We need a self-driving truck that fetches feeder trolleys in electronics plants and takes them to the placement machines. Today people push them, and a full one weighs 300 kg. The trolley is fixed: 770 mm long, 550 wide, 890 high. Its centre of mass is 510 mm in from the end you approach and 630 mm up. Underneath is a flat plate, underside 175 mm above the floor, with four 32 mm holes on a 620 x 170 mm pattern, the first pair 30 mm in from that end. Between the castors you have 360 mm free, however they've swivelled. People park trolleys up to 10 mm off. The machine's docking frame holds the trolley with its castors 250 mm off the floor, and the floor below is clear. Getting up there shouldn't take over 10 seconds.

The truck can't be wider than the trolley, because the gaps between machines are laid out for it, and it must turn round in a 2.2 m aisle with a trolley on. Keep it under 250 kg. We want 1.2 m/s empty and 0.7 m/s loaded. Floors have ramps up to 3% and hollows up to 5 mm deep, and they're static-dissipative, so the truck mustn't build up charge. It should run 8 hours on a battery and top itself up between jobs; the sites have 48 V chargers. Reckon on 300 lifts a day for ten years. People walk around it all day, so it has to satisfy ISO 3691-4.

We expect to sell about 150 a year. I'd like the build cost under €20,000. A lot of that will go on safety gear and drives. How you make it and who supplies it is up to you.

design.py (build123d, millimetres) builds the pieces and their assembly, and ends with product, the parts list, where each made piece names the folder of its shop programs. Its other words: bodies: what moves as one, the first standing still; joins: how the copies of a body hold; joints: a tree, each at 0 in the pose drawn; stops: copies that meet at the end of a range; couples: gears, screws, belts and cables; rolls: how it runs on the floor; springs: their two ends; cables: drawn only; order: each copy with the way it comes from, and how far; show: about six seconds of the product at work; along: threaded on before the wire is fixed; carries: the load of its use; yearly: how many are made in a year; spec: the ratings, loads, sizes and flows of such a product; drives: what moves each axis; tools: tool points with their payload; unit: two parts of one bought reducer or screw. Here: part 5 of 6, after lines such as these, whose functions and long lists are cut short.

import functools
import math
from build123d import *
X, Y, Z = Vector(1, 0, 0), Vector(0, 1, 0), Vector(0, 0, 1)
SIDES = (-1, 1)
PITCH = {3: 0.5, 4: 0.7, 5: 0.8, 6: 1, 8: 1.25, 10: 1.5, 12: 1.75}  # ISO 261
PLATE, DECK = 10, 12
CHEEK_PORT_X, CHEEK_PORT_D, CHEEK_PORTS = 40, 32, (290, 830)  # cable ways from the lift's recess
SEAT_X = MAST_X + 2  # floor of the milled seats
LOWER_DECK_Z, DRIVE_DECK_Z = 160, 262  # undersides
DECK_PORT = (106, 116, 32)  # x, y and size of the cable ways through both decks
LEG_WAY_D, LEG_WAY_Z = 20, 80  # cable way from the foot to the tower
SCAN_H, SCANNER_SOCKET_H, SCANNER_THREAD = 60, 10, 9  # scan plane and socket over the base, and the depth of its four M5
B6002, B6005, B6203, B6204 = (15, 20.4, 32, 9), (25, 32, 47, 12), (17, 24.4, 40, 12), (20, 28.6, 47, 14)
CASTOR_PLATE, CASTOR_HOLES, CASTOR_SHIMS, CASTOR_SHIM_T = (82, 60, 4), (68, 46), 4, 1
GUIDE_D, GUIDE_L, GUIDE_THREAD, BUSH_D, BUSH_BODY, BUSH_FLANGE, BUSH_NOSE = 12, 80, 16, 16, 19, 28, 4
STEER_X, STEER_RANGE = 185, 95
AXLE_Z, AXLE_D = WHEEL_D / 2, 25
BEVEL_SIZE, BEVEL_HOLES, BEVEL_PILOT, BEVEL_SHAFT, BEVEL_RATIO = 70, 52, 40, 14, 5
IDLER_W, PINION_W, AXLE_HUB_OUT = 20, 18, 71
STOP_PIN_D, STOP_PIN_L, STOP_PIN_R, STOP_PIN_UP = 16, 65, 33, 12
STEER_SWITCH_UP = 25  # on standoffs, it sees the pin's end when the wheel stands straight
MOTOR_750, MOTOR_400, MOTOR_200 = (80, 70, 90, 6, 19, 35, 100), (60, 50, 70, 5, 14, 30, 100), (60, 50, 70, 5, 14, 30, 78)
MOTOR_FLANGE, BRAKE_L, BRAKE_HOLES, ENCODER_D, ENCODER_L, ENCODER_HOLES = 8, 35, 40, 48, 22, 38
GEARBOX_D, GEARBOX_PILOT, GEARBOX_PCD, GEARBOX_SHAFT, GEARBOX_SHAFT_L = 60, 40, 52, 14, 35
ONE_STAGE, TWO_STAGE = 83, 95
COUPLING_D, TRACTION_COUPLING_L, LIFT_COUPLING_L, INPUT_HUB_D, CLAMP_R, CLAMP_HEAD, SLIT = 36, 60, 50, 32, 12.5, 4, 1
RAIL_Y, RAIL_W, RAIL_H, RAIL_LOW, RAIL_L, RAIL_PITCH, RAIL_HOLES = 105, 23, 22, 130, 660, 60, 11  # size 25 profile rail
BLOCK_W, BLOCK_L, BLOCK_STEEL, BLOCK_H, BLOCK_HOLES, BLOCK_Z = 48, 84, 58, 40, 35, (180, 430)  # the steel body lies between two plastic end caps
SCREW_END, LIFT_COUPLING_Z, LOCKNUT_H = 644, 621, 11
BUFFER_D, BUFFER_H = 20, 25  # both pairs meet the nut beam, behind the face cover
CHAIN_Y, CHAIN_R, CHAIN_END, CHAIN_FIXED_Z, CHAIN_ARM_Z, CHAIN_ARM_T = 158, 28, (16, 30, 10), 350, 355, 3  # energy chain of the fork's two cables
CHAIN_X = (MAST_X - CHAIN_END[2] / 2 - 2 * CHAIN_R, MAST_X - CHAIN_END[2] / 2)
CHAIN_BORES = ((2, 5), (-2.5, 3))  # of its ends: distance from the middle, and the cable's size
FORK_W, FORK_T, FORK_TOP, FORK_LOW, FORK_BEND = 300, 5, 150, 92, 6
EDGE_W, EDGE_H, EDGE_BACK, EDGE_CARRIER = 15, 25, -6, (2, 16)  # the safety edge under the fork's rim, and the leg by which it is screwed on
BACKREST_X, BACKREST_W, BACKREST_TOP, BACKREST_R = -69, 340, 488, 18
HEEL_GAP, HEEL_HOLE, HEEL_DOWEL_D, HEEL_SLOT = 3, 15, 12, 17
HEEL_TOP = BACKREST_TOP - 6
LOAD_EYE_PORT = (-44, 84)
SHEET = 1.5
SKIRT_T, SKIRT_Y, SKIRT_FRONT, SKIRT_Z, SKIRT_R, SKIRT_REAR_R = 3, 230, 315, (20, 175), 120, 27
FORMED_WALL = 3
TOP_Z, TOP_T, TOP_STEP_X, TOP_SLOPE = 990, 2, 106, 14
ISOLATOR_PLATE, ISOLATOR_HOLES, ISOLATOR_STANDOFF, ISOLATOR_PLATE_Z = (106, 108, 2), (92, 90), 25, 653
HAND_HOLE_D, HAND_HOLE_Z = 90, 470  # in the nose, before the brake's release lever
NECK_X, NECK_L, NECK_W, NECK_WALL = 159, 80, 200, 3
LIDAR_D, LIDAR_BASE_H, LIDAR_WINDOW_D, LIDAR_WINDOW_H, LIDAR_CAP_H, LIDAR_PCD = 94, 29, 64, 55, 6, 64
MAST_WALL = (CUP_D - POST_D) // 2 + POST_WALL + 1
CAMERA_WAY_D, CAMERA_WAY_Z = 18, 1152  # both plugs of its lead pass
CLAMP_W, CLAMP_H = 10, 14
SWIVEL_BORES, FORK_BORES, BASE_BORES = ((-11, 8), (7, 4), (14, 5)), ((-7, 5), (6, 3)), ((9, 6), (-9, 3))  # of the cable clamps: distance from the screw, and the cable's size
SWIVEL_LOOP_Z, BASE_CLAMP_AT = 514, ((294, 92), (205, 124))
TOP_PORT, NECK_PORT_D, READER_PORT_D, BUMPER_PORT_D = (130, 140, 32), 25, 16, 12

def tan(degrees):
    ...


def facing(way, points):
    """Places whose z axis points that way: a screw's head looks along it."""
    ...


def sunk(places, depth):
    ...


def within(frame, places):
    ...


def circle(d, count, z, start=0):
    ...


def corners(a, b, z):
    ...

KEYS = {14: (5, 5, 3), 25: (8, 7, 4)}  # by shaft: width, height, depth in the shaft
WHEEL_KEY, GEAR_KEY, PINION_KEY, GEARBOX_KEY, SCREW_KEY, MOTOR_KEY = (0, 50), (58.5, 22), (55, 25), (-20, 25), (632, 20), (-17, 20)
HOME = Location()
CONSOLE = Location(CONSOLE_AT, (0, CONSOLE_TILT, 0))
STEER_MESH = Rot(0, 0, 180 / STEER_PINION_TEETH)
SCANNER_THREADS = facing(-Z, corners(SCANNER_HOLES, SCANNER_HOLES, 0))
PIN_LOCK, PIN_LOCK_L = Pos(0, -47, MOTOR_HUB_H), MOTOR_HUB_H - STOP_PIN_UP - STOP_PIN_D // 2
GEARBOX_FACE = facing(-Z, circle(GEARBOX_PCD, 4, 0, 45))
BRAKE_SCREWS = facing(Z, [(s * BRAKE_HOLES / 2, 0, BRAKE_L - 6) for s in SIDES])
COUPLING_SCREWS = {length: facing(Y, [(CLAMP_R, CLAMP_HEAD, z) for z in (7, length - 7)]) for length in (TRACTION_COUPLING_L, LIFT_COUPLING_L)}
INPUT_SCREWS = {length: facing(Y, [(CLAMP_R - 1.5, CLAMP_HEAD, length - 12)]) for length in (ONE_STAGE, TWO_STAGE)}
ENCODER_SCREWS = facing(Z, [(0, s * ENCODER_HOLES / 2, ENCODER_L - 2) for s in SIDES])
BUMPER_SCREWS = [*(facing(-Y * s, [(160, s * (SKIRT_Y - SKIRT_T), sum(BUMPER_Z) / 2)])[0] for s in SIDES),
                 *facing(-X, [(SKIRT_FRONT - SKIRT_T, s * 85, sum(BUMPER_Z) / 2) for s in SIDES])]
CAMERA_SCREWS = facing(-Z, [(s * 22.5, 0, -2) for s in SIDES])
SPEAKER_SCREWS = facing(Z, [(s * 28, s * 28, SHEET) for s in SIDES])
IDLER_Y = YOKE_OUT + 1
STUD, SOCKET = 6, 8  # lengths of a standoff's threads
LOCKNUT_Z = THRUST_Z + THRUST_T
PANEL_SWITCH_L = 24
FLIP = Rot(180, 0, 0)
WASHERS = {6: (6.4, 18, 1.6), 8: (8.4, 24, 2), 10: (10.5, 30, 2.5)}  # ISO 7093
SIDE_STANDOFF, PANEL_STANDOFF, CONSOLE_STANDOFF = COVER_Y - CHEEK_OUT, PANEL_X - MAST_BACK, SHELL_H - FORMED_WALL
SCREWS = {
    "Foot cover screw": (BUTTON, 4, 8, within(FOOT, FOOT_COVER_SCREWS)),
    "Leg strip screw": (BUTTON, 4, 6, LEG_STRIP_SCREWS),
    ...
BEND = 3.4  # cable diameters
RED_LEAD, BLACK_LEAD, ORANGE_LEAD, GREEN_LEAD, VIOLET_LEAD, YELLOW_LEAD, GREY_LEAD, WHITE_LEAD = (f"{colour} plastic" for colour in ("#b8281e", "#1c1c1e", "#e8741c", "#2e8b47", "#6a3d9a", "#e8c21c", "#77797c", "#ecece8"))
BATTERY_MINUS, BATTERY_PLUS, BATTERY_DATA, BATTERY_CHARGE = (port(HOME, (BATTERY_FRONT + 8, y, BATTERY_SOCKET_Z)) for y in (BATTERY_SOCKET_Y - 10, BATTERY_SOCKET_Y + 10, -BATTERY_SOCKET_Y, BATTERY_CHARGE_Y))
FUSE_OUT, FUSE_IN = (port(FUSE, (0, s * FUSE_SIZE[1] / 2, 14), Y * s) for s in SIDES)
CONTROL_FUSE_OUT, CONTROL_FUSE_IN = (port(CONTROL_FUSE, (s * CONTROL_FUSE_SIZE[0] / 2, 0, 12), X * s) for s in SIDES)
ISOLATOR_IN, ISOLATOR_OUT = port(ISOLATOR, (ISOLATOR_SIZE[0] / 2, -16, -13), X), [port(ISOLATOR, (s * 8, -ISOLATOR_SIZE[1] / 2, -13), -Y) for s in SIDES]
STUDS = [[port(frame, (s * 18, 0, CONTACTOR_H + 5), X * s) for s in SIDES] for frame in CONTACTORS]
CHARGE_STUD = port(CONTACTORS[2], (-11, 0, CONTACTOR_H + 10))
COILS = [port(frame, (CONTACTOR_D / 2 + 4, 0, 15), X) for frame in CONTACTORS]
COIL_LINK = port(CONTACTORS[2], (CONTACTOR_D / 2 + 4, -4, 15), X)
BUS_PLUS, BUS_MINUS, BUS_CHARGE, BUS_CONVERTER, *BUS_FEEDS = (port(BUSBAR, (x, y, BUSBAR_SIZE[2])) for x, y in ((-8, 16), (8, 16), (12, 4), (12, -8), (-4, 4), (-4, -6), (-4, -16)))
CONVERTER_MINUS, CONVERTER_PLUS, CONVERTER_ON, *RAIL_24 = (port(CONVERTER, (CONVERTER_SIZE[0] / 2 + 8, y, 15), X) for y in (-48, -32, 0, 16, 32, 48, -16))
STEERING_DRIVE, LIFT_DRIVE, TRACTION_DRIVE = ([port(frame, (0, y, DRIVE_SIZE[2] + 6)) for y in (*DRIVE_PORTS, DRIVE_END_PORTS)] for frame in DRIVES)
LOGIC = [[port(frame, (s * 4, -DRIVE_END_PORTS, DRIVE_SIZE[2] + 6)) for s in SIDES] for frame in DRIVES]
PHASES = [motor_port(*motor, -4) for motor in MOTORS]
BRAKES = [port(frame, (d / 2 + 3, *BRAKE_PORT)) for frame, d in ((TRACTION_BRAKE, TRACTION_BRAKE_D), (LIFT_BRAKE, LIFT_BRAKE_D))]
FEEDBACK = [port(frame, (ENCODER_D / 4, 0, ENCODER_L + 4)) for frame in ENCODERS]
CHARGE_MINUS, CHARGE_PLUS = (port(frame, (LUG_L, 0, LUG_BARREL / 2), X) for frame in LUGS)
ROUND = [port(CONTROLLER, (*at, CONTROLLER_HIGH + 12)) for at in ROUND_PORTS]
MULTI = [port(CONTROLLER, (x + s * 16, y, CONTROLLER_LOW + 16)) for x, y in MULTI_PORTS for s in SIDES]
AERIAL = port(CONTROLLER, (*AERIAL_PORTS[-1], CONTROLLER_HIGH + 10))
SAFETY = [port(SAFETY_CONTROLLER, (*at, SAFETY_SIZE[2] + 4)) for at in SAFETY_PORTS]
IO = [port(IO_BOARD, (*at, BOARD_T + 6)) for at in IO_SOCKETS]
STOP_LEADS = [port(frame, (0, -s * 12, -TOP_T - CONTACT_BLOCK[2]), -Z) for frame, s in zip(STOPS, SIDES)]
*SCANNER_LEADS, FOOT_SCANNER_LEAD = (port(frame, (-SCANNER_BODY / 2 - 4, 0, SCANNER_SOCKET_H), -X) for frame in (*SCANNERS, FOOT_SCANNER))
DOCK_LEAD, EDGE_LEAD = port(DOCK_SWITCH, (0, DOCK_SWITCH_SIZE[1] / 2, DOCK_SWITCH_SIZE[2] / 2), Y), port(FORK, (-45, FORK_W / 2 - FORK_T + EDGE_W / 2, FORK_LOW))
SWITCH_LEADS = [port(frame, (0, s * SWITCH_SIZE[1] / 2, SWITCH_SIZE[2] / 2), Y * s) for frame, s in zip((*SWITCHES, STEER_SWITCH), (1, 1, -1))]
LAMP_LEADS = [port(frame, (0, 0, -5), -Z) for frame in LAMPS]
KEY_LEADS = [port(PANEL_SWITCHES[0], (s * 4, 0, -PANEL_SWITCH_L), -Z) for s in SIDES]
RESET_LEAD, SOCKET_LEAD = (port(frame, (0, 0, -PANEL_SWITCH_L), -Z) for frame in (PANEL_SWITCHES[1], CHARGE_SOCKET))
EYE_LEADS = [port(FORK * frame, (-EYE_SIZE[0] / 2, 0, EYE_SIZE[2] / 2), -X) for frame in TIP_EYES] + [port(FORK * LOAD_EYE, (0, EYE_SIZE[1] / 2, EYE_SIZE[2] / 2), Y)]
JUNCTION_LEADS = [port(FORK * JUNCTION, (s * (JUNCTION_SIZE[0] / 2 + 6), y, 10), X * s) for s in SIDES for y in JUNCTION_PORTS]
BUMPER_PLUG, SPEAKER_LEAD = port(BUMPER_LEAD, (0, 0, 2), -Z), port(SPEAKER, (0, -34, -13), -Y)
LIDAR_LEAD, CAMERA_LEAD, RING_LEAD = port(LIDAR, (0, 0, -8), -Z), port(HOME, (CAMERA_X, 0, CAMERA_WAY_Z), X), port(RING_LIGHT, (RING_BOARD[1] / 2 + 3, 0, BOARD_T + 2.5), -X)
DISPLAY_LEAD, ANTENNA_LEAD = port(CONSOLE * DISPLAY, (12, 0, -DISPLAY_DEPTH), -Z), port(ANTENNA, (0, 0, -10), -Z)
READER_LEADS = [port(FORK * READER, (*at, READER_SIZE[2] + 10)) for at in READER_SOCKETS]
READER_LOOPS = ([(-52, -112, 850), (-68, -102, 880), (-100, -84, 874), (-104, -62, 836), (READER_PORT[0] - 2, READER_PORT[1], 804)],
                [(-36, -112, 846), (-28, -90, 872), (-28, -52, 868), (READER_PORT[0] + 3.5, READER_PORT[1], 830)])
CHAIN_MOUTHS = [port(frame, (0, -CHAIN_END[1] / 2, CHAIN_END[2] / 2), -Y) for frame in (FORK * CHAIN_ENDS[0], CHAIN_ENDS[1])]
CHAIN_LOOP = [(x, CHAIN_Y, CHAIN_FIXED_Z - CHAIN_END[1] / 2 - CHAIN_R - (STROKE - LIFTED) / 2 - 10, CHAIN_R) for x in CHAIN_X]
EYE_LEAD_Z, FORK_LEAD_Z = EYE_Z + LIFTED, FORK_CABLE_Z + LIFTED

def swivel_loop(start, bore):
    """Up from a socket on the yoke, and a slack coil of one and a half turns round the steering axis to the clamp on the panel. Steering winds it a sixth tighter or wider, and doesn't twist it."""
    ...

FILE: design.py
def round_the_well(hand, bore):
    """From the nose through both clamps under the lower deck, behind the scanner and past the castor's spring: clear of the yoke and its gears."""
    at, z = BASE_BORES[bore][0], LOWER_DECK_Z - CLAMP_H / 2
    return [(x, hand * (BASE_CLAMP_AT[1][1] + at), z) for x in (BASE_CLAMP_AT[0][0] + at, STEER_X)]


def lift_loop(bore):
    """From the backrest through the clamp on the carriage bar, and down through the energy chain."""
    clamp, chain, x = RAIL_Y + FORK_BORES[bore][0], CHAIN_Y - CHAIN_BORES[bore][0], 20 - 7 * bore
    return [(x, clamp, FORK_LEAD_Z), (x, chain, FORK_LEAD_Z), (x, chain, 715), (CHAIN_X[0], chain, 685), *((x, chain, z, r) for x, _, z, r in CHAIN_LOOP)]


def cable(d, finish, start, bends, stop, on="frame", riding=None):
    """Straight runs between rounded bends, which may give their radius. With riding, only so many bends are on that body, and the rest on the frame."""
    at = [start.position, *(Vector(bend[:3]) for bend in bends), stop.position]
    body = lambda k: on if riding is None or k <= riding else "frame"
    through = [(body(0), at[0], Plane(start).z_dir)]
    for k, bend in enumerate(bends, 1):
        come, go = (at[k] - at[k - 1]).normalized(), (at[k + 1] - at[k]).normalized()
        back = (bend[3] if len(bend) > 3 else BEND * d) * tan(come.get_angle(go) / 2)
        through += [(body(k), at[k] - come * back, come), (body(k), at[k] + go * back, go)]
    through.append((body(len(at)), at[-1], -Plane(stop).z_dir))
    kept = [point for point, following in zip(through[1:-1], through[2:]) if min((point[1] - other[1]).length for other in (through[0], following)) > 3]
    return {"d": d, "finish": finish, "through": [[name, tuple(place), tuple(way)] for name, place, way in (through[0], *kept, through[-1])]}


# Supply rails
#   48 V, 60 A from the battery: 80 A fuse, isolator, contactors 1 and 2 in series, distribution block; 16 mm2. From its fuses to the drives: 30 A and 4 mm2, 15 A and 10 A and 1.5 mm2.
#   48 V, 25 A from the charging contacts: contactor 3, whose coil needs both the IO board's output and the dock switch in series with it, so the pads are dead off the dock; 10 mm2.
#   48 V, 20 A from the charging socket straight to the battery's own fused charging port: a flat pack is charged with everything off; 2 x 4 mm2.
#   24 V, 6 A from the converter, which is fed through a 5 A fuse ahead of the contactors and switched by the key: controller, safety controller with brakes and scanners, IO board,
#     and the logic of the three drives with their encoders, so that no stop loses a count.
#   3.3 V, 0.1 A on the IO board; the encoders take theirs from the drives, the camera from the controller.
# Loads, their drivers and their cables
#   Traction motor, 20 A and 60 A peak: drive 3, orange, 3 x 2.5 mm2. Its encoder: drive 3, green. Both lie in the coil over the steering axis, with the brake's cable.
#   Lift motor, 11 A and 33 A peak: drive 2, orange, 3 x 1.5 mm2. Its encoder: drive 2, green.
#   Steering motor, 6 A and 18 A peak: drive 1, orange, 3 x 1 mm2. Its encoder: drive 1, green.
#   Traction brake, 0.5 A, and lift brake, 0.3 A: two-pole safe outputs of the safety controller, yellow. They have no other feed, so a turning motor can't hold them open.
#   Both stop buttons, bumper, the fork's safety edge, three safety scanners, both limit switches, steering switch, reset button, the brake lever's contact and the mirror contacts of contactors 1 and 2: inputs of the safety controller, yellow.
#   Each drive's two channels of safe torque off, and its encoder's sin/cos track: one yellow cable to the safety controller.
#   Key switch: the input of the IO board, grey. Lamps, light ring and the coil of contactor 3: its outputs, grey, two cores each.
#   Lidar, camera, display, antenna, loudspeaker and the safety controller's data: sockets of the controller. Drives, battery and IO board: its CAN buses, violet.
#   Fork sensors and code reader: the junction box, and from there one cable in the energy chain to the controller; the safety edge's own cable lies beside it.
#   There is no fan: air enters from below and by the vents, passes the drives' fins and leaves by the carriage's slots.
# What the safety controller does
#   Stop buttons and bumper: it takes the drives' torque off, cuts both brakes' current and drops contactors 1 and 2. The drives' own resistors take what the motors give back.
#   A protective field: the drives brake along a monitored ramp; then, or at once if the ramp isn't kept, torque and brakes are cut. A warning field only slows the truck.
#   Its safe references are the steering switch, at straight ahead, and the limit switches; from them it counts the sin/cos tracks, and it checks the count at every pass.
#   From key-on until the steering has passed its switch and the fork has met one of its own, it allows only 0.1 m/s with the widest fields.
#   It picks the scanners' fields by speed and steering angle: the two in the nose watch the way ahead and both flanks, the foot's the rear. Under 0.1 m/s the field before the nose is short enough to dock.
#   It limits the speed to 1.4 m/s empty, 0.8 m/s with the fork raised and 0.3 m/s fork first, and in bends to 0.35 m/s2 sideways, or 0.1 m/s2 with the fork raised, so that both load wheels stay on the floor.
#   On the ramps in its map, the AMR controller starts the loaded truck at 0.1 m/s2, so that the drive wheel keeps its grip.
#   The fork is lowered only while the fields of all three scanners, which close round truck and trolley, are clear. If its safety edge is touched, the lift's brake drops; after a reset it can only rise.
#   With the key at service the truck creeps and lowers its load from the display. Without power, the lever behind the nose's plug frees the traction brake, and it is pushed.
# The harness is tied to the frame every 150 and ends in keyed plugs; only the clamps near moving parts and the sockets are drawn
CABLES = [
    cable(7, RED_LEAD, BATTERY_PLUS, [(260, 104, 756), (260, 148, 756), (204, 204, 756), (40, 204, 756)], FUSE_IN),  # battery to fuse
    cable(7, RED_LEAD, FUSE_OUT, [(40, 204, 628), (24, 204, 612), (24, 204, 576), (72, 204, 576), (72, 204, 626)], ISOLATOR_IN),  # fuse to isolator
    cable(7, RED_LEAD, ISOLATOR_OUT[1], [(128, 204, 440), (100, 204, 412), (140, 204, 372)], STUDS[0][1]),  # isolator to contactor 1
    cable(7, RED_LEAD, STUDS[0][0], [(140, 72, 372), (140, 72, 428)], STUDS[1][0]),  # contactor 1 to 2
    cable(7, RED_LEAD, STUDS[1][1], [(140, 164, 428), (100, 164, 388), (100, 164, 348), (100, -100, 348), (224, -100, 348)], BUS_PLUS),  # contactor 2 to the distribution block
    cable(7, BLACK_LEAD, BATTERY_MINUS, [(260, 84, 720), (260, 32, 720), (212, 32, 720), (212, -144, 720), (240, -172, 720), (240, -172, 336), (240, -100, 336)], BUS_MINUS),  # battery's return
    cable(6, RED_LEAD, CHARGE_PLUS, [(297.5, 30, 153), (303, 68, 153), *round_the_well(1, 0), (150, 108, 143), (103, 113, 143), (103, 113, 344), (163, 173, 344), (163, 173, 460),
          (138, 173, 484)], STUDS[2][1]),  # charging plus
    cable(6, RED_LEAD, CHARGE_STUD, [(164, 107, 484), (164, 184, 484), (164, 204, 504), (144, 204, 524)], ISOLATOR_OUT[0]),  # contactor 3 to the isolator
    cable(6, BLACK_LEAD, CHARGE_MINUS, [(297.5, -30, 153), (303, -68, 153), *round_the_well(-1, 0), (150, -108, 143), (103, -113, 143), (103, -112, 290), (170, -112, 357), (259, -112, 357),
          (259, -112, 328), (244, -112, 313)], BUS_CHARGE),  # charging return
    cable(7, BLACK_LEAD, SOCKET_LEAD, [(134, 169, 688), (174, 169, 728), (222, 169, 728), (260, 130, 728)], BATTERY_CHARGE),  # charging socket
    cable(3, RED_LEAD, STUDS[2][0], [(138, 84, 484), (116, 84, 484), (104, 96, 484), (104, 96, 508)], CONTROL_FUSE_IN),  # to the control fuse
    cable(3, RED_LEAD, CONTROL_FUSE_OUT, [(105, 26, 508), (105, 26, 532), (105, 50, 532), (121, 50, 516), (121, 50, 396), (108, 38, 396)], CONVERTER_PLUS),  # converter's feed
    cable(3, BLACK_LEAD, CONVERTER_MINUS, [(108, 44, 380), (108, 44, 348), (108, -92, 348), (220, -92, 348), (220, -124, 348), (244, -124, 324)], BUS_CONVERTER),  # converter's return
    cable(8, BLACK_LEAD, BUS_FEEDS[0], [(228, -112, 348), (228, -80, 380)], TRACTION_DRIVE[0]),  # traction drive's supply
    cable(6, BLACK_LEAD, BUS_FEEDS[1], [(228, -120, 320), (228, -148, 348), (228, -116, 380)], LIFT_DRIVE[0]),  # lift drive's supply
    cable(6, BLACK_LEAD, BUS_FEEDS[2], [(228, -132, 320), (228, -152, 340), (228, -152, 378)], STEERING_DRIVE[0]),  # steering drive's supply
    cable(8, ORANGE_LEAD, PHASES[0], [*swivel_loop(PHASES[0], 0), (100, -82, 503), (212, -82, 503), (212, -82, 403)], TRACTION_DRIVE[1], "yoke", 5),  # traction motor
    cable(5, GREEN_LEAD, FEEDBACK[0], [*swivel_loop(FEEDBACK[0], 2), (100, -108, 528), (204, -108, 528), (204, -108, 452), (204, -82, 428)], TRACTION_DRIVE[2], "yoke", 5),  # traction encoder
    cable(4, YELLOW_LEAD, BRAKES[0], [*swivel_loop(BRAKES[0], 1), (100, -80, 521), (208, -188, 521), (208, -188, 733), (208, 128, 733), (208, 152, 758)], SAFETY[10], "yoke", 5),  # traction brake
    cable(6, ORANGE_LEAD, PHASES[1], [(224, 116, 536), (224, -128, 536), (200, -152, 536), (200, -152, 403)], STEERING_DRIVE[1]),  # steering motor
    cable(5, GREEN_LEAD, FEEDBACK[1], [(196, 120, 536), (196, -176, 536), (156, -176, 496), (200, -176, 452), (200, -152, 428)], STEERING_DRIVE[2]),  # steering encoder
    cable(7, ORANGE_LEAD, PHASES[2], [(32, -40, 920), (32, -216, 920), (32, -216, 404), (204, -216, 404), (204, -118, 404)], LIFT_DRIVE[1]),  # lift motor
    cable(5, GREEN_LEAD, FEEDBACK[2], [(34, -12, 952), (100, -12, 952), (100, -216, 952), (100, -216, 428), (192, -216, 428), (208, -200, 428), (208, -118, 428)], LIFT_DRIVE[2]),  # lift encoder
    cable(4, YELLOW_LEAD, BRAKES[1], [(41, -31, 905), (65, -31, 929), (65, 85, 929), (129, 150, 929), (129, 150, 885), (205, 150, 885), (205, 150, 848)], SAFETY[19]),  # lift brake
    cable(4, YELLOW_LEAD, TRACTION_DRIVE[5], [(195, -82, 490), (195, -138, 490), (227, -170, 490), (227, -170, 730), (227, 110, 730), (227, 150, 768)], SAFETY[11]),  # traction drive, safety
    cable(4, YELLOW_LEAD, LIFT_DRIVE[5], [(187, -118, 490), (219, -118, 522), (219, -186, 522), (219, -186, 738), (219, 110, 738), (219, 150, 778)], SAFETY[12]),  # lift drive, safety
    cable(4, YELLOW_LEAD, STEERING_DRIVE[5], [(187, -154, 490), (203, -170, 490), (203, -194, 490), (203, -194, 746), (203, 106, 746), (203, 150, 790)], SAFETY[13]),  # steering drive, safety
    cable(4, VIOLET_LEAD, ROUND[0], [(196, -144, 764), (196, -188, 764), (196, -188, 480), (196, -154, 480)], STEERING_DRIVE[4]),  # CAN, controller to drive 1
    cable(4, VIOLET_LEAD, STEERING_DRIVE[3], [(196, -154, 452), (196, -118, 452)], LIFT_DRIVE[3]),  # CAN, drive 1 to 2
    cable(4, VIOLET_LEAD, LIFT_DRIVE[4], [(196, -118, 480), (196, -82, 480)], TRACTION_DRIVE[4]),  # CAN, drive 2 to 3
    cable(4, VIOLET_LEAD, TRACTION_DRIVE[3], [(196, -82, 452), (196, -120, 452), (240, -164, 452), (240, -164, 700), (260, -164, 720), (260, -94, 720)], BATTERY_DATA),  # CAN, drive 3 to the battery
    cable(4, VIOLET_LEAD, MULTI[3], [(156, 8, 840), (156, 52, 840), (156, 68, 824)], IO[1]),  # CAN, IO board
    cable(5, BLACK_LEAD, RAIL_24[2], [(108, 50, 476), (228, 170, 476), (228, 170, 688), (192, 170, 724), (192, -24, 724), (148, -24, 767)], MULTI[0]),  # 24 V, controller
    cable(4, BLACK_LEAD, RAIL_24[1], [(108, 180, 460), (124, 196, 460), (124, 196, 584), (124, 176, 604), (124, 176, 716), (124, 68, 716), (124, 68, 763)], IO[0]),  # 24 V, IO board
    cable(4, BLACK_LEAD, RAIL_24[0], [(108, 94, 444), (164, 94, 500), (164, 146, 500), (204, 186, 500), (204, 186, 740), (204, 166, 760)], SAFETY[0]),  # 24 V, safety controller
    cable(3, BLACK_LEAD, RAIL_24[3], [(108, 58, 412), (116, 58, 344), (116, -78, 344), (192, -78, 344), (192, -78, 366)], LOGIC[2][1]),  # 24 V, logic of drive 3
    cable(3, BLACK_LEAD, LOGIC[2][0], [(192, -86, 366), (192, -114, 366)], LOGIC[1][1]),  # 24 V, on to drive 2
    cable(3, BLACK_LEAD, LOGIC[1][0], [(192, -122, 366), (192, -150, 366)], LOGIC[0][1]),  # 24 V, on to drive 1
    cable(3, YELLOW_LEAD, SAFETY[1], [(199, 166, 768), (199, 194, 740), (199, 194, 464), (108, 194, 372)], COILS[0]),  # coil and mirror contact of contactor 1
    cable(3, YELLOW_LEAD, SAFETY[2], [(195, 166, 778), (239, 166, 734), (239, 166, 428), (108, 166, 428)], COILS[1]),  # coil and mirror contact of contactor 2
    cable(3, GREY_LEAD, IO[3], [(145.5, 131, 763), (145.5, 131, 723), (108, 167, 723), (108, 167, 619), (108, 199, 587), (108, 199, 484)], COILS[2]),  # coil of contactor 3
    cable(3, GREY_LEAD, DOCK_LEAD, [(299, 0, 140), (290, 16, 146), (286, 50, 153), (285, 70, 153), *round_the_well(1, 1), (172, 108, 153), (113, 108, 153), (113, 108, 332),
          (113, 152, 332), (125, 152, 344), (125, 152, 464), (108, 152, 480)], COIL_LINK),  # dock switch
    cable(3, YELLOW_LEAD, BUMPER_PLUG, [(285, -60, 44), (285, -60, 153), *round_the_well(-1, 1), (172, -108, 153), (113, -108, 153), (113, -108, 284), (113, -56, 336),
          (113, 96, 336), (209, 192, 336), (209, 192, 748), (209, 180, 760), (209, 180, 788), (197, 168, 788)], SAFETY[3]),  # bumper
    cable(5, YELLOW_LEAD, SCANNER_LEADS[0], [(190, -114, 135), (130, -108, 131), (101, -123, 131), (101, -123, 336), (101, 69, 336), (217, 69, 452), (217, 185, 452), (217, 185, 748), (217, 166, 768),
          (217, 166, 798)], SAFETY[4]),  # near safety scanner
    cable(5, YELLOW_LEAD, SCANNER_LEADS[1], [(190, 114, 135), (130, 108, 131), (101, 123, 131), (101, 123, 296), (125, 147, 296), (125, 203, 296), (13, 203, 408), (13, 203, 772), (209, 203, 772),
          (209, 166, 808)], SAFETY[5]),  # far safety scanner
    cable(5, YELLOW_LEAD, FOOT_SCANNER_LEAD, [(-628, 0, 95), (-604, 0, LEG_WAY_Z), (38, 0, LEG_WAY_Z), (38, 0, 136), (42, -60, 121), (42, -168, 121), (42, -168, 284), (42, -208, 284), (106, -208, 348), (106, -208, 756),
          (210, -104, 756), (210, 108, 756), (210, 152, 800)], SAFETY[14]),  # foot scanner
    cable(3, YELLOW_LEAD, SAFETY[16], [(199, 150, 818), (199, 8, 818), (147, 8, 767)], MULTI[1]),  # safety controller's data
    cable(3, YELLOW_LEAD, RESET_LEAD, [(92, 52, 1080), (92, 4, 1080), (164, 4, 1080), (164, 4, 888), (204, 44, 888), (204, 108, 888), (204, 168, 828)], SAFETY[7]),  # reset button
    cable(4, YELLOW_LEAD, STOP_LEADS[0], [(55, -160, 922), (111, -104, 922), (111, 140, 922), (167, 140, 866), (211, 140, 866), (211, 166, 838)], SAFETY[8]),  # near stop button
    cable(4, YELLOW_LEAD, STOP_LEADS[1], [(55, 160, 914), (179, 160, 914), (203, 184, 914), (203, 184, 862), (203, 166, 846)], SAFETY[9]),  # far stop button
    cable(3, YELLOW_LEAD, SWITCH_LEADS[0], [(62, -144, 296), (62, -166, 296), (40, -188, 296), (40, -204, 312), (40, -192, 324), (40, -192, 684), (128, -192, 684), (128, -160, 718),
          (128, 9, 718), (199, 80, 718), (199, 80, 808), (199, 150, 808)], SAFETY[15]),  # lower limit switch
    cable(3, YELLOW_LEAD, SWITCH_LEADS[1], [(62, -144, 916), (140, -144, 916), (140, -144, 852), (140, 20, 852), (199, 79, 838), (199, 150, 838)], SAFETY[18]),  # upper limit switch
    cable(3, YELLOW_LEAD, SWITCH_LEADS[2], [(152, -113, 305), (152, -160, 305), (194, -160, 305), (212, -178, 305), (212, -178, 730), (216, -140, 766), (216, 28, 766), (216, 90, 829), (199, 107, 828),
          (199, 150, 828)], SAFETY[17]),  # steering switch
    cable(3, GREY_LEAD, KEY_LEADS[0], [(92, -48, 1080), (92, 0, 1080), (160, 0, 1080), (160, 0, 844), (160, 67, 844)], IO[2]),  # key switch
    cable(3, GREY_LEAD, KEY_LEADS[1], [(102, -50, 1093), (102, -50, 1079), (146, -6, 1079), (146, -6, 731), (134, 6, 731), (134, 166, 731), (134, 166, 619), (134, 198, 587), (134, 198, 451),
          (134, 42, 451), (108, 42, 428)], CONVERTER_ON),  # key switch to the converter
    cable(4, GREY_LEAD, LAMP_LEADS[0], [(172, -128, 804), (172, -108, 784), (172, 131, 784)], IO[4]),  # near lamp
    cable(4, GREY_LEAD, LAMP_LEADS[1], [(220, 180, 804), (220, 131, 804)], IO[5]),  # far lamp
    cable(3, GREY_LEAD, RING_LEAD, [(36, 0, 1177), (36, 0, 1076), (36, 12, 1064), (68, 12, 1032), (136, 12, 1032), (136, 12, 892), (136, 64, 892), (136, 132, 824)], IO[6]),  # light ring
    cable(6, GREEN_LEAD, LIDAR_LEAD, [(30, 0, 1060), (72, 0, 1060), (92, -20, 1060), (172, -20, 980), (172, -20, 840), (172, -144, 840)], ROUND[4]),  # lidar
    cable(4, BLACK_LEAD, CAMERA_LEAD, [(22, 0, 1152), (22, 0, 1052), (88, 0, 1052), (100, -12, 1052), (164, -12, 988), (164, -12, 840), (164, -114, 840)], ROUND[5]),  # depth camera
    cable(5, BLACK_LEAD, DISPLAY_LEAD, [(168, 0, 1056), (168, 0, 804), (168, -114, 804)], ROUND[3]),  # display
    cable(3, BLACK_LEAD, ANTENNA_LEAD, [(156, 76, 1060), (156, -4, 1060), (156, -4, 844), (156, -24, 844), (164, -32, 844), (164, -82, 844)], AERIAL),  # antenna
    cable(3, GREY_LEAD, SPEAKER_LEAD, [(48, 208, 384), (64, 192, 384), (104, 192, 384), (104, 192, 856), (104, 88, 856), (104, 72, 840), (160, 72, 840), (160, -24, 840)], MULTI[2]),  # loudspeaker
    cable(5, BLACK_LEAD, JUNCTION_LEADS[2], [(-35, 60, 661), (-35, 60, FORK_LEAD_Z), (-35, 98, FORK_LEAD_Z), *lift_loop(0), (63, 156, 800), (39, 156, 824), (39, 202, 824), (207, 202, 824), (207, -54, 824),
          (207, -114, 765)], ROUND[1], "fork", 7),  # fork
    cable(3, YELLOW_LEAD, EDGE_LEAD, [(-45, 152.5, FORK_LEAD_Z), (-45, 111, FORK_LEAD_Z), *lift_loop(1), (63, 160.5, 812), (41, 160.5, 834), (41, 197, 834), (199, 197, 818), (199, 166, 818)],
          SAFETY[6], "fork", 6),  # fork's safety edge
    cable(CHAIN_END[2], BLACK_LEAD, CHAIN_MOUTHS[0], CHAIN_LOOP, CHAIN_MOUTHS[1], "fork", 0),  # energy chain, drawn round
    cable(4, GREY_LEAD, EYE_LEADS[0], [(-700, -139, EYE_LEAD_Z), (-670, -142, EYE_LEAD_Z), (-58, -142, EYE_LEAD_Z), (-58, -146, 465), (-58, -146, 609), (-58, -100, 609), (-35, -70, 609)],
          JUNCTION_LEADS[3], "fork"),  # near fork tip
    cable(4, GREY_LEAD, EYE_LEADS[1], [(-700, 139, EYE_LEAD_Z), (-670, 142, EYE_LEAD_Z), (-58, 142, EYE_LEAD_Z), (-58, 146, 465), (-58, 146, 635), (-58, 100, 635), (-35, 80, 635)],
          JUNCTION_LEADS[1], "fork"),  # far fork tip
    cable(4, GREY_LEAD, EYE_LEADS[2], [(-228, 118, EYE_LEAD_Z), (-228, 84, EYE_LEAD_Z), (*LOAD_EYE_PORT, EYE_LEAD_Z), (*LOAD_EYE_PORT, 520), (-35, 60, 560), (-35, 60, 609)], JUNCTION_LEADS[0], "fork"),  # load sensor
    cable(6, WHITE_LEAD, READER_LEADS[0], [*READER_LOOPS[0], (-46, -30, 736), (-42, -56, 700), (-35, -60, 661)], JUNCTION_LEADS[5], "fork"),  # code reader, data
    cable(4, BLACK_LEAD, READER_LEADS[1], [*READER_LOOPS[1], (-40.5, -30, 748), (-35, -80, 715), (-35, -80, 635)], JUNCTION_LEADS[4], "fork"),  # code reader, supply
]


# The product

S355, S235, DC01, AL6061, AL5052 = "structural steel S355", "mild steel S235", "steel DC01", "aluminium 6061-T6", "aluminium 5052-H32"
C45, GEAR_STEEL, TURNING_STEEL, STAINLESS, ACETAL = "steel C45", "alloy steel 42CrMo4", "free-cutting steel 11SMnPb30", "stainless steel 304", "acetal (POM)"

BLACK, BLACK_PLASTIC, BLACKENED, ZINC, GREEN = "#24282d paint", "#24282d plastic", "blackened steel", "zinc steel", "#19e08c plastic"

MADE = {
    **dict.fromkeys(("Mast plate", "Cheek", "Leg root", "Cross tube", "Deck ledge", "Lower deck", "Drive deck", "Top plate", "Leg", "Leg plate", "Waist", "Foot lid", "Foot web", "Heel plate", "Fork blade"), (S355, BLACK)),
    **dict.fromkeys(("Foot ring", "Fork deck", "Fork tip", "Backrest cap", "Skirt", "Near skirt", "Far skirt", "Scanner bracket", "Neck foot", "Neck", "Console arm", "Mast post"), (S235, BLACK)),
    **dict.fromkeys(("Foot cover", "Backrest", "Slot guard", "Face cover", "Lift cover", "Near cover", "Far cover", "Top cover"), (DC01, BLACK)),
    **dict.fromkeys(("Castor carrier", "Gear cheek", "Plain cheek", "Bearing bracket", "Nut beam", "Carriage bar", "Thrust cap"), (S355, BLACKENED)),
    **dict.fromkeys(("Load axle", "Drive axle", "Idler pin", "Axle gear", "Idler gear", "Drive pinion", "Steering gear", "Steering pinion"), (GEAR_STEEL, BLACKENED)),
    **dict.fromkeys(("Load hub", "Drive hub"), (C45, BLACKENED)),
    **dict.fromkeys(("Load spacer", "Stop post"), (TURNING_STEEL, BLACKENED)),
    **dict.fromkeys(("Load tyre", "Drive tyre"), ("TPU", "#8a3b1e plastic")),
    **dict.fromkeys(("Gear case", "Motor hub", "Steady block", "Thrust block", "Motor bracket"), (AL6061, "aluminium")),
    **dict.fromkeys(("Drive panel", "Control panel"), (AL5052, "aluminium")),
    **dict.fromkeys(("Guide bush", "Charging block"), (ACETAL, BLACK_PLASTIC)),
    **dict.fromkeys(("Front cover", "Console shell"), ("ABS", BLACK_PLASTIC)),
    **dict.fromkeys(("Lamp lens", "Light ring"), ("acrylic", GREEN)),
    **dict.fromkeys(("Lamp board", "Ring board", "IO board"), ("FR4", "green plastic")),
    "Leg strip": (DC01, "#4a5456 paint"),
    **dict.fromkeys(("Camera bracket", "Castor shim"), (STAINLESS, "stainless steel")),
    "Locator": (TURNING_STEEL, ZINC),
    "Castor spring": ("spring steel", "spring steel"),
    "Charging contact": ("copper", "silver"),
    "Corner strip": (AL5052, "#5d686c paint"),
    "Stop guard": ("PA12", "#f0a81e paint"),
    "Console chin": ("PA12", BLACK),
    "Console rim": (AL6061, "#b0323c paint"),
    "Mast cup": (AL6061, BLACK),
    "Visor": (AL5052, BLACK),
    **dict.fromkeys(("Battery tray", "Chain arm", "Isolator plate"), (S235, ZINC)),
}


def thread(places, d, depth, pitch=None, male=False):
    return [{"male": male, "d": d, "pitch": pitch or PITCH[d], "from": tuple(p.position), "to": tuple((p * Pos(0, 0, -depth)).position)} for p in places]


def bought(name, finish, grams, threads=(), material="steel", **more):
    return {"bought": name, "finish": finish, "grams": grams, "material": material, **({"threads": list(threads)} if threads else {}), **more}


def motor_threads(motor):
    return thread(within(Pos(0, 0, motor[6] - BRAKE_L + 6), BRAKE_SCREWS), 4, 8) + thread(within(Pos(0, 0, motor[6] - ENCODER_L + 2), ENCODER_SCREWS), 3, 7)


def gearbox_threads(length):
    return thread(GEARBOX_FACE, 5, 12) + thread(facing(Z, circle(MOTOR_400[2], 4, length, 45)), 5, 10)


def clamp_threads(screws):
    return thread(sunk(screws, CLAMP_HEAD + SLIT / 2), 4, 10)


def standoff(d, length):
    return bought(f"hexagon standoff M{d}x{length}, male and female", ZINC, round(length * (d + 3) ** 2 / 170), thread([HOME], d, min(SOCKET, length - 2)) + thread([Pos(0, 0, -length)], d, STUD, male=True))


def key(shaft, length):
    return bought(f"parallel key DIN 6885 A {KEYS[shaft][0]}x{KEYS[shaft][1]}x{length}", "steel", round(KEYS[shaft][0] * KEYS[shaft][1] * length / 130))


BRAKE_THREADS = thread(within(Pos(0, 0, BRAKE_L - ENCODER_L + 2), ENCODER_SCREWS), 3, 7)
TRACTION_MOTOR, STEERING_MOTOR, LIFT_SERVO = (f"servo motor 48 V {watts} W 3000 rpm, {torque} N m" for watts, torque in ((750, 2.4), (200, 0.64), (400, 1.27)))
BEVEL_BOX, STEERING_BOX, LIFT_GEARBOX = "spiral bevel gearbox 5:1, size 70, sealed, with pilots at input and output", "planetary gearbox 20:1, size 60", "planetary gearbox 5:1, size 60"
SLEWING_RING, BALL_SCREW, LINEAR_GUIDE = "crossed roller bearing 80x165x22 with mounting holes, sealed", "ball screw 25x5 with flanged nut and wipers", "linear guide size 25, rail 660 with two blocks"
CASTOR, ANGULAR = "heavy-duty swivel castor 60 x 36, polyurethane, 250 kg", "angular contact ball bearing 7204 B, 20x47x14"
SCANNER, NAVIGATION = "safety laser scanner 24 V 5 W, type 3, PL d, 275 degrees, 3 m, switched protective and warning fields", "navigation lidar 24 V 8 W, 360 degrees"
SAFE_SWITCH = "safety inductive sensor 24 V 0.5 W, PL d, two outputs, 4 mm range"
STOP_BUTTON, MAIN_SWITCH, TROLLEY = "emergency stop button 22 mm, two channels", "battery isolator switch 48 V 100 A", "feeder trolley"
RELEASE_BRAKE = "spring-applied brake 24 V 12 W, 2.5 N m, with latching hand release and its monitoring contact"

BOUGHT = {
    **{name: {"bought": f"{standard} M{d}x{length}", "finish": ZINC if name in ("Corner strip screw", "Leg strip screw", "Contact screw", "Lug screw") else BLACKENED} for name, (standard, d, length, _) in SCREWS.items()},
    **{f"{name} bearing {ring}": {"bought": f"BEARING {number}"} for name, number in (("Load", 6204), ("Axle", 6005), ("Idler", 6002), ("Steady", 6203)) for ring in ("inner", "outer")},
    **{f"Washer M{d}": bought(f"large washer ISO 7093 M{d}", ZINC, round(size[1] ** 2 * size[2] / 180)) for d, size in WASHERS.items()},
    "Yoke dowel": {"bought": "ISO2338 6x16"}, "Neck dowel": {"bought": "ISO2338 6x16"}, "Heel dowel": {"bought": f"ISO2338 {HEEL_DOWEL_D}x28"}, "Stop pin": {"bought": f"ISO2338 {STOP_PIN_D}x{STOP_PIN_L}"},
    "Ledge washer": {"bought": "ISO7089 M10"}, "Switch washer": {"bought": "ISO7089 M4"},
    "Ball washer": bought("spherical washer with conical seat DIN 6319 C and D, for M12", BLACKENED, 19), "Heel shim": bought("shim ring DIN 988 14x20x0.5", "steel", 0.6),
    "Stop pin lock": {"bought": f"ISO4026 M5x{PIN_LOCK_L}"},
    "Charging block nut": {"bought": "ISO4032 M5"}, "Antenna nut": {"bought": "ISO4035 M8"}, "Clinch nut": {"bought": "CLINCH M5"}, "Clinch standoff": {"bought": "STANDOFF M3x10"}, "Board washer": {"bought": "NYLON M3"},
    "Cover standoff": standoff(4, SIDE_STANDOFF), "Console standoff": standoff(4, CONSOLE_STANDOFF), "Panel standoff": standoff(5, PANEL_STANDOFF),
    "Hatch standoff": standoff(4, SEAT_X), "Isolator standoff": standoff(4, ISOLATOR_STANDOFF), "Switch standoff": standoff(4, STEER_SWITCH_UP),
    "Wheel key": key(AXLE_D, WHEEL_KEY[1]), "Gear key": key(AXLE_D, GEAR_KEY[1]), "Pinion key": key(BEVEL_SHAFT, PINION_KEY[1]), "Gearbox key": key(GEARBOX_SHAFT, GEARBOX_KEY[1]),
    "Ball screw key": key(GEARBOX_SHAFT, SCREW_KEY[1]), "Lift motor key": key(MOTOR_400[4], MOTOR_KEY[1]),
    "Idler spacer": bought("support washer DIN 988 15x21x2", "steel", 3), "Beam shim": bought("shim ring DIN 988 8x14x0.5", "steel", 0.4),
    "Shoulder screw": bought(f"shoulder screw ISO 7379 {GUIDE_D}x{GUIDE_L} M10", BLACKENED, 93, thread([Pos(0, 0, -GUIDE_L)], 10, GUIDE_THREAD, male=True)),
    "Buffer": bought(f"rubber buffer {BUFFER_D}x{BUFFER_H} with M6 stud", "black rubber", 16, thread([HOME], 6, 8, male=True), "rubber"),
    "Castor plate": bought(CASTOR, ZINC, 270), "Castor fork": bought(CASTOR, ZINC, 200), "Castor wheel": bought(CASTOR, "#8a3b1e plastic", 220, material="polyurethane"),
    "Bevel gearbox case": bought(BEVEL_BOX, "dark grey paint", 1700, [t for s in SIDES for t in thread(facing(Z * s, corners(BEVEL_HOLES, BEVEL_HOLES, s * BEVEL_SIZE / 2)), 6, 10)]),
    "Bevel gearbox output": bought(BEVEL_BOX, "steel", 330, thread([Pos(0, 0, IDLER_Y + PINION_W - 0.5)], 6, 12)), "Bevel gearbox input": bought(BEVEL_BOX, "steel", 80),
    "Traction coupling": bought("jaw coupling 36x60 with clamping hubs, 14 and 19", "aluminium", 130, clamp_threads(COUPLING_SCREWS[TRACTION_COUPLING_L]), "aluminium"),
    "Lift coupling": bought("fail-safe jaw coupling 36x50 with keyed clamping hubs, 14 and 14", "aluminium", 115, clamp_threads(COUPLING_SCREWS[LIFT_COUPLING_L]), "aluminium"),
    "Slewing ring inner": bought(SLEWING_RING, "steel", 1000), "Slewing ring outer": bought(SLEWING_RING, "steel", 1600),
    "Traction motor stator": bought(TRACTION_MOTOR, "black paint", 1900, motor_threads(MOTOR_750), "aluminium"), "Traction motor rotor": bought(TRACTION_MOTOR, "steel", 800),
    "Steering motor stator": bought(STEERING_MOTOR, "black paint", 650, motor_threads(MOTOR_200), "aluminium"), "Steering motor rotor": bought(STEERING_MOTOR, "steel", 300),
    "Lift motor stator": bought(LIFT_SERVO, "black paint", 900, motor_threads(MOTOR_400), "aluminium"), "Lift motor rotor": bought(LIFT_SERVO, "steel", 420),
    "Traction brake": bought(RELEASE_BRAKE, ZINC, 750, BRAKE_THREADS), "Brake release lever": bought(RELEASE_BRAKE, "#c8281e paint", 25),
    "Lift brake": bought("spring-applied brake 24 V 7 W, 1.5 N m", ZINC, 450, BRAKE_THREADS),
    "Encoder": bought("safety-rated multi-turn absolute encoder 17 bit with sin/cos track, 5 V", "black plastic", 60, material="PA6"),
    "Steering gearbox case": bought(STEERING_BOX, "aluminium", 750, gearbox_threads(TWO_STAGE)), "Steering gearbox input": bought(STEERING_BOX, "steel", 80, clamp_threads(INPUT_SCREWS[TWO_STAGE])),
    "Steering gearbox output": bought(STEERING_BOX, "steel", 400, thread([Pos(0, 0, -GEARBOX_SHAFT_L) * FLIP], 6, 12)),
    "Lift gearbox case": bought(LIFT_GEARBOX, "aluminium", 620, gearbox_threads(ONE_STAGE)), "Lift gearbox input": bought(LIFT_GEARBOX, "steel", 70, clamp_threads(INPUT_SCREWS[ONE_STAGE])), "Lift gearbox output": bought(LIFT_GEARBOX, "steel", 300),
    "Rail": bought(LINEAR_GUIDE, "steel", 2120),
    "Guide block": bought(LINEAR_GUIDE, "steel", 510, thread(facing(-X, [(-BLOCK_H, a, b) for a, b, _ in corners(BLOCK_HOLES, BLOCK_HOLES, 0)]), 6, 8)),
    "Ball screw": bought(BALL_SCREW, "steel", 1600, thread([Pos(0, 0, LOCKNUT_Z + LOCKNUT_H + 3)], B6204[0], LOCKNUT_H + 3, 1, male=True)), "Ball nut": bought(BALL_SCREW, "steel", 380),
    "Thrust bearing inner": bought(ANGULAR, "steel", 36), "Thrust bearing outer": bought(ANGULAR, "steel", 70),
    "Locknut": bought("self-locking bearing nut M20x1", BLACKENED, 40, thread([Pos(0, 0, LOCKNUT_H)], B6204[0], LOCKNUT_H, 1)),
    **dict.fromkeys(("Limit switch", "Steering switch"), bought(SAFE_SWITCH, "#e8c21c plastic", 35, material="PBT")),
    "Fork sensor": bought("photoelectric distance sensor 24 V 0.5 W", "#1c5aa8 plastic", 20, material="ABS"),
    "Junction box": bought("sensor junction box, six M8 sockets, 24 V", "black plastic", 130, material="PA6"),
    "Code reader": bought("code reader 24 V 3 W", "aluminium", 120, material="aluminium"),
    "Bumper": bought("safety edge 40 high, rubber on an aluminium carrier", "black rubber", 480, thread(sunk(BUMPER_SCREWS, SKIRT_T), 4, 8), "rubber"),
    "Fork edge": bought(f"safety edge {EDGE_W} x {EDGE_H} with mitred corners, rubber on an aluminium carrier", "black rubber", 750, material="rubber"),
    **dict.fromkeys(("Safety scanner", "Foot scanner"), bought(SCANNER, "black paint", 520, thread(SCANNER_THREADS, 5, SCANNER_THREAD), "aluminium")),
    **dict.fromkeys(("Scanner window", "Foot scanner window"), bought(SCANNER, "black plastic", 80, material="PC")),
    "Dock switch": bought("magnetic reed sensor 24 V 0.5 A, closed by the dock's magnet", "black plastic", 8, material="PA6"),
    "Charging socket": bought("charging socket 22 mm, 58 V 20 A, touch-proof, with cap", "black plastic", 30, thread([HOME], 22, PANEL_SWITCH_L, 1, male=True), "PA6"),
    "Hand hole plug": bought(f"rubber blanking plug for a hole of {HAND_HOLE_D} in a wall of {FORMED_WALL}", "black rubber", 45, material="rubber"),
    "Static strap": bought("conductive rubber drain strap", "black rubber", 6, material="rubber"),
    "Stop button": bought(STOP_BUTTON, "#c8281e plastic", 35, thread([Pos(0, 0, 3)], 22, 19, 1.5, male=True), "PA6"),
    "Stop contact block": bought(STOP_BUTTON, "black plastic", 40, thread([Pos(0, 0, -TOP_T)], 22, 16, 1.5), "PA6"),
    "Isolator knob": bought(MAIN_SWITCH, "#c8281e plastic", 30, thread([HOME], 22, 14, 1.5, male=True), "PA6"),
    "Isolator switch": bought(MAIN_SWITCH, "black plastic", 170, thread([Pos(0, 0, -ISOLATOR_PLATE[2])], 22, 14, 1.5), "PA6"),
    "Speaker": bought("loudspeaker 8 ohm 3 W, with brass inserts", "black plastic", 90, thread(sunk(SPEAKER_SCREWS, SHEET), 4, 7), "ABS"),
    "Display": bought("touch display 4.3 inch, 24 V 3 W", "#10161c plastic", 220, material="ABS"),
    "Key switch": bought("key switch 22 mm, two poles, off, run and service", "stainless steel", 45, thread([HOME], 22, PANEL_SWITCH_L, 1, male=True)),
    "Reset button": bought("push button 22 mm, 24 V", "stainless steel", 35, thread([HOME], 22, PANEL_SWITCH_L, 1, male=True)),
    "Panel nut": bought("panel nut M22x1", ZINC, 6, thread([Pos(0, 0, 4)], 22, 4, 1)),
    "Antenna": bought("Wi-Fi stub antenna", "black plastic", 12, thread([HOME], 8, 10, male=True), "ABS"),
    "Lidar base": bought(NAVIGATION, BLACK, 330, thread(facing(-Z, circle(LIDAR_PCD, 3, 0, 60)), 4, 12), "aluminium"), "Lidar mirror": bought(NAVIGATION, "brass", 30, material="PC"),
    "Lidar window": bought(NAVIGATION, "#8e1c26 plastic", 25, material="PC"), "Lidar cap": bought(NAVIGATION, BLACK, 35, material="aluminium"),
    "Lidar spacer": bought("spacer sleeve 4.3x7x18", "aluminium", 1.2, material="aluminium"),
    "Depth camera": bought("depth camera 5 V 3 W", "aluminium", 75, thread(sunk(CAMERA_SCREWS, 2), 3, 5), "aluminium"),
    "Servo drive": bought("servo drive 48 V 20 A, 60 A peak, CAN, with a 24 V logic supply, two-channel safe torque off, inrush limiter, brake chopper and 1 kJ braking resistor", "dark grey paint", 450, material="aluminium"),
    "Converter": bought("DC-DC converter 48 V to 24 V 150 W, fused, with remote on/off", "aluminium", 480, material="aluminium"),
    "Contactor": bought("DC contactor 48 V 100 A with mirror contact, coil 24 V 3 W", "black plastic", 190, material="PA6"),
    "Distribution block": bought("two-pole distribution block 48 V 125 A, with branch fuses of 30, 15 and 10 A", "#b8b8b8 plastic", 110, material="PA6"),
    "Main fuse": bought("fuse 80 A 58 V in its covered holder", "black plastic", 70, material="PA6"),
    "Control fuse": bought("blade fuse 5 A 58 V in its covered holder", "black plastic", 15, material="PA6"),
    "Controller": bought("AMR controller 24 V 18 W", "#9aa3ad paint", 1300, material="aluminium"),
    "Safety controller": bought("safety controller 24 V 8 W with safe speed and angle monitoring, field switching and 2 A safe outputs", "#e8c21c plastic", 380, material="PA6"),
    "Battery": bought("lithium battery pack 48 V 35 Ah with protection board (BMS), fused charging port, precharge and thermistors", "#27508c paint", 15000),
    "Cable lug": bought("tubular cable lug 10 mm2, M5", "copper", 4, material="copper"),
    **{f"{name} clamp": bought(f"rubber-lined cable clamp for {' and '.join(str(d) for _, d in bores)} mm", "black plastic", 5, material="PA6")
       for name, bores in (("Swivel", SWIVEL_BORES), ("Fork", FORK_BORES), ("Base", BASE_BORES))},
    "Chain end": bought(f"end bracket with strain relief of an energy chain {CHAIN_END[0]}x{CHAIN_END[2]}, R{CHAIN_R}", "black plastic", 6, material="PA6"),
    **{f"{name} grommet": bought(f"slit rubber grommet for a hole of {hole} in a wall of {wall}", "black rubber", round(hole * (wall + 6) / 130), material="rubber") for name, hole, wall in (
        ("Wall", CHEEK_PORT_D, PLATE), ("Deck", DECK_PORT[2], DECK), ("Neck", NECK_PORT_D, NECK_WALL), ("Reader", READER_PORT_D, BACKREST_TOP - HEEL_TOP), ("Bumper", BUMPER_PORT_D, SKIRT_T),
        ("Camera", CAMERA_WAY_D, MAST_WALL), ("Fork", READER_PORT_D, FORK_T))},
    "Trolley frame": bought(TROLLEY, "stainless steel", 18000, prop=True), "Trolley bin": bought(TROLLEY, "#2a333d paint", 30000, prop=True),
    "Trolley table": bought(TROLLEY, "#8e8e8c paint", 45000, prop=True), "Trolley castor": bought(TROLLEY, ZINC, 500, prop=True),
    "Trolley bracket": bought(TROLLEY, "#3f444d paint", 3000, prop=True), "Trolley guide": bought(TROLLEY, "#54555a paint", 400, prop=True),
    "Trolley wheel": bought(TROLLEY, "#1c1e20 plastic", 300, material="PA6", prop=True), "Trolley card pocket": bought(TROLLEY, "#dfe2a8 plastic", 40, material="PP", prop=True),
}


def copies(name, *numbers):
    """Names of copies: those numbered, or all of a screw's."""
    return [f"{name}-{n}" for n in numbers or range(1, len(SCREWS[name][3]) + 1)]


def ones(*names):
    return [f"{name}-1" for name in names]


def upto(name, count):
    return copies(name, *range(1, count + 1))


def put(names, way=None, travel=60):
    names = [names] if isinstance(names, str) else names
    return {"put": names, **({"from": tuple(way), "travel": travel} if way is not None else {})}


def led(names, *moves):
    return {"put": [names] if isinstance(names, str) else names, "path": [tuple(move) for move in moves]}


def way_of(place):
    return Plane(place).z_dir


def screwed(name, *numbers, via=None):
    """Steps that drive these screws, each along its own axis; via is the way by which they get there."""
    ways = {}
    for copy in copies(name, *numbers):
        way = way_of(SCREWS[name][3][int(copy.rpartition("-")[2]) - 1])
        ways.setdefault(tuple(round(v, 6) for v in way), []).append(copy)
    lift = SCREWS[name][2] + (2 if via is None else 12)
    return [put(names, way, lift) if via is None else led(names, Vector(way) * lift, *via) for way, names in ways.items()]


def built(name, steps, way, travel):
    return [{"group": name, "steps": steps}, put("@" + name, way, travel)]


def bearing(name, n):
    return [f"{name} bearing inner-{n}", f"{name} bearing outer-{n}"]


def motor_steps(name, number, braked, with_brake=()):
    return [put(ones(f"{name} motor stator", f"{name} motor rotor")), *([put(ones(f"{name} brake", *with_brake), Z), *screwed("Brake screw", *braked)] if braked else []),
            put(f"Encoder-{number}", Z), *screwed("Encoder screw", 2 * number - 1, 2 * number)]


def gearbox(name):
    return ones(*(f"{name} gearbox {part}" for part in ("case", "input", "output")))


UP = way_of(CONSOLE)
NEAR_FAR = ((1, -1), (2, 1))
LOAD = ones("Trolley frame", "Trolley bin", "Trolley table", "Trolley card pocket") + upto("Trolley bracket", 2) + upto("Trolley guide", 2) + upto("Trolley castor", 4) + upto("Trolley wheel", 4)
OUT_AT_FRONT = [Z * 180, X * 200]
UNDER_BLOCKS = copies("Rail screw", 6, 10, 11, 17, 21, 22)

# Screws of the wheels, castors, yoke, drives, lift and fork are set with medium thread-locking compound, and the gear case is greased and closed on liquid gasket; neither is drawn
ORDER = [
    put("Mast plate-1"), put("Leg root-1", -X), put(upto("Cross tube", 2), -X, 70), put("Cheek-1", -Y), put("Cheek-2", Y), put("Lower deck-1", X, 220), put(upto("Deck ledge", 2), X, 120), put("Top plate-1", X, 140),
    put("Leg-1", -X), put("Leg plate-1", -X),
    *built("foot", [put("Foot lid-1"), put("Waist-1", -Z), put(upto("Foot web", 2), -Z, 90), put("Foot ring-1", -Z, 90)], -X, 80),
    *built("load wheels", [put("Load axle-1"), *(step for n, s in NEAR_FAR for step in (
        *built(f"load wheel {n}", [put(f"Load hub-{n}"), {"put": [f"Load tyre-{n}"], "in_place": "poured"}, put(bearing("Load", 2 * n - 1), -Y * s), put(f"Load spacer-{n}", Y * s), put(bearing("Load", 2 * n), Y * s)], Y * s, 60),
        put(f"Washer M8-{n}", Y * s), *screwed("Load wheel screw", n)))], -Z, 100),
    *screwed("Load axle screw"), put(ones("Foot scanner", "Foot scanner window"), -Z, 100), *screwed("Foot scanner screw"), put("Foot cover-1", Z), *screwed("Foot cover screw"),
    put("Leg strip-1", Z), *screwed("Leg strip screw"),
    put(copies("Wall grommet", 1, 2), -Y), put("Wall grommet-3", Y), put(copies("Wall grommet", 4, 5), Z), put(copies("Deck grommet", 1, 2), Z, 20),
    put("Chain end-2", -X, 80), *screwed("Chain end screw", 3, 4), put(upto("Base clamp", 4), -Z, 160), *screwed("Cable clamp screw", 3, 4, 5, 6), put("Static strap-1", X), *screwed("Strap screw"),
    # lift
    *(put([f"Rail-{n}", *copies("Guide block", 2 * n - 1, 2 * n)], -X, 80) for n, _ in NEAR_FAR),
    put([copy for copy in copies("Rail screw") if copy not in UNDER_BLOCKS], -X, 90), {**put(UNDER_BLOCKS, -X, 90), "aside": dict.fromkeys(upto("Guide block", 4), (0, 0, -100))},
    put(upto("Limit switch", 2), -X, 80), put(upto("Switch washer", 4), -X, 80), *screwed("Limit switch screw", 1, 2, 3, 4),
    *built("lift screw", [
        put(ones("Ball screw", "Ball nut")), put("Nut beam-1", Z, 160), *screwed("Ball nut screw"),
        *built("thrust block", [put("Thrust block-1"), put(bearing("Thrust", 1), Z), put(bearing("Thrust", 2), Z), put(copies("Buffer", 3, 4), -Z)], Z, 110),
        put("Locknut-1", Z), put("Thrust cap-1", Z), *screwed("Thrust cap screw"), put(bearing("Steady", 1), -Z),
        *built("steady block", [put("Steady block-1"), put(copies("Buffer", 1, 2), Z)], -Z, 60), put("Ball screw key-1", -X), put("Lift coupling-1", Z), *screwed("Coupling screw", 3),
        *built("lift drive", [put(gearbox("Lift")), put("Motor bracket-1", -Z), *screwed("Lift gearbox screw"), led("Gearbox key-2", -X * 3.2, -Z * 40),
                              *built("lift motor", [*motor_steps("Lift", 3, (3, 4)), put("Lift motor key-1", -X)], Z, 40), *screwed("Lift motor screw"), put("Input hub screw-2", Y, 45)], Z, 40), *screwed("Coupling screw", 4)], -X, 90),
    put(copies("Bearing block screw"), X, 260), put(upto("Hatch standoff", 2), -X),
    # drive panel, and the drive deck with its steering drive, which is built on the bench
    put(upto("Panel standoff", 8), X, 130),
    *built("drive panel", [put("Drive panel-1"), put(upto("Servo drive", 3) + ones("Converter") + upto("Contactor", 3) + ones("Control fuse", "Swivel clamp"), X), *screwed("Drive panel screw"), *screwed("Cable clamp screw", 1)], X, 220),
    *screwed("Panel screw", 1, 2, 3, 4),
    *built("drive deck", [
        put("Drive deck-1"), put(copies("Deck grommet", 3, 4), Z), put(ones("Slewing ring inner", "Slewing ring outer"), Z), *screwed("Slewing ring screw"), put(upto("Stop post", 2), Z), *screwed("Stop post screw"),
        put("Distribution block-1", Z), *screwed("Busbar screw"), put(upto("Switch standoff", 2), Z), put("Steering switch-1", Z), put(copies("Switch washer", 5, 6), Z), *screwed("Limit switch screw", 5, 6),
        *built("steering drive", [put(gearbox("Steering")), *built("steering motor", motor_steps("Steering", 2, ()), Z, 40), *screwed("Steering motor screw"), put("Input hub screw-1", Y, 45)], Z, 60),
        *screwed("Steering gearbox screw"), led("Gearbox key-1", way_of(STEER_MESH * Rot(0, 90, 0)) * 3.2, -Z * 40), put("Steering pinion-1", -Z), put("Washer M6-2", -Z), *screwed("Steering pinion screw")], X, 240),
    *screwed("Drive deck screw"), put(upto("Ledge washer", 4), -Z, 250), put(copies("Ledge screw"), -Z, 250),
    # castors
    *(step for n, _ in NEAR_FAR for step in built(f"castor carrier {n}", [
        put(f"Castor carrier-{n}"), put(copies("Guide bush", 2 * n - 1, 2 * n), Z, 100), put(copies("Castor spring", 2 * n - 1, 2 * n), Z, 100)], -Z, 190)),
    put(upto("Shoulder screw", 4), -Z, 190), *(put(copies("Castor shim", CASTOR_SHIMS - k, 2 * CASTOR_SHIMS - k), -Z, 100) for k in range(CASTOR_SHIMS)),
    *(put([f"Castor {part}-{n}" for part in ("plate", "fork", "wheel")], -Z, 100) for n, _ in NEAR_FAR), *screwed("Castor screw"),
    # carriage and fork
    put(upto("Beam shim", 2), -X), put("Carriage bar-1", -X),
    *built("far bar", [put("Carriage bar-2"), put("Fork clamp-1", Z), *screwed("Cable clamp screw", 2), put("Chain arm-1", X), *screwed("Chain arm screw"), put("Chain end-1", -X), *screwed("Chain end screw", 1, 2)], -X, 60),
    *screwed("Guide block screw"), *screwed("Beam screw"), put(upto("Heel dowel", 2), -X), put(upto("Heel shim", 4), -X), put(upto("Ball washer", 4), -X),
    put("Face cover-1", -X), *screwed("Face cover screw"), put("Lift cover-1", -X), *screwed("Lift cover screw"),
    *built("fork", [put("Heel plate-1"), put(upto("Fork blade", 2), -X), put("Fork deck-1", Z, 400), put("Fork tip-1", -X), put("Backrest cap-1", Z),
                    put("Fork sensor-1", Y), put(copies("Fork sensor", 2, 3), -Y), *screwed("Fork sensor screw"), put("Junction box-1", -X), *screwed("Junction box screw"),
                    put(ones("Code reader", "Reader grommet"), Z), *screwed("Reader screw"), put("Fork grommet-1", Z, 20), put(upto("Locator", 4), Z), *screwed("Locator screw"),
                    put("Fork edge-1", -Z), *screwed("Fork edge screw")], -X, 60),
    put(copies("Ball washer", 5, 6, 7, 8), -X), *screwed("Heel screw"), put("Backrest-1", Z, 480), *screwed("Backrest screw"),
    # top cover, console and mast
    *built("top cover", [put("Top cover-1"), put(upto("Stop guard", 2), Z), put(upto("Stop button", 2), Z), put(upto("Stop contact block", 2), -Z)], Z, 100), *screwed("Top cover screw"),
    put(upto("Neck dowel", 2), Z, 100),
    *built("head", [
        put("Neck foot-1"), put("Neck-1", Z), put("Console arm-1", UP), put("Mast post-1", Z), put(upto("Neck grommet", 2), -X, 30), led("Console chin-1", -X * 4, -Z * 20, -X * 160), *screwed("Chin screw"),
        led("Console rim-1", UP * 10, Z * 140), *screwed("Console rim screw"), put(upto("Console standoff", 4), UP),
        *built("console shell", [put("Console shell-1"), put(ones("Key switch", "Reset button", "Antenna"), UP), put(upto("Panel nut", 2) + ones("Antenna nut"), -UP)], Z, 140),
        put("Display-1", UP), *screwed("Display screw"),
        *built("mast head", [put("Mast cup-1"), put(upto("Board washer", 3), Z), put("Ring board-1", Z), *screwed("Ring board screw"), put(upto("Lidar spacer", 3), Z), put("Light ring-1", Z), put("Visor-1", Z),
                             put(ones("Lidar base", "Lidar mirror", "Lidar window", "Lidar cap"), Z), *screwed("Lidar screw")], Z, 70),
        put("Camera grommet-1", -X), *built("camera", [put("Camera bracket-1"), put("Depth camera-1", -X), *screwed("Camera screw")], -X, 80), *screwed("Mast cup screw")], Z, 120),
    *screwed("Neck screw"),
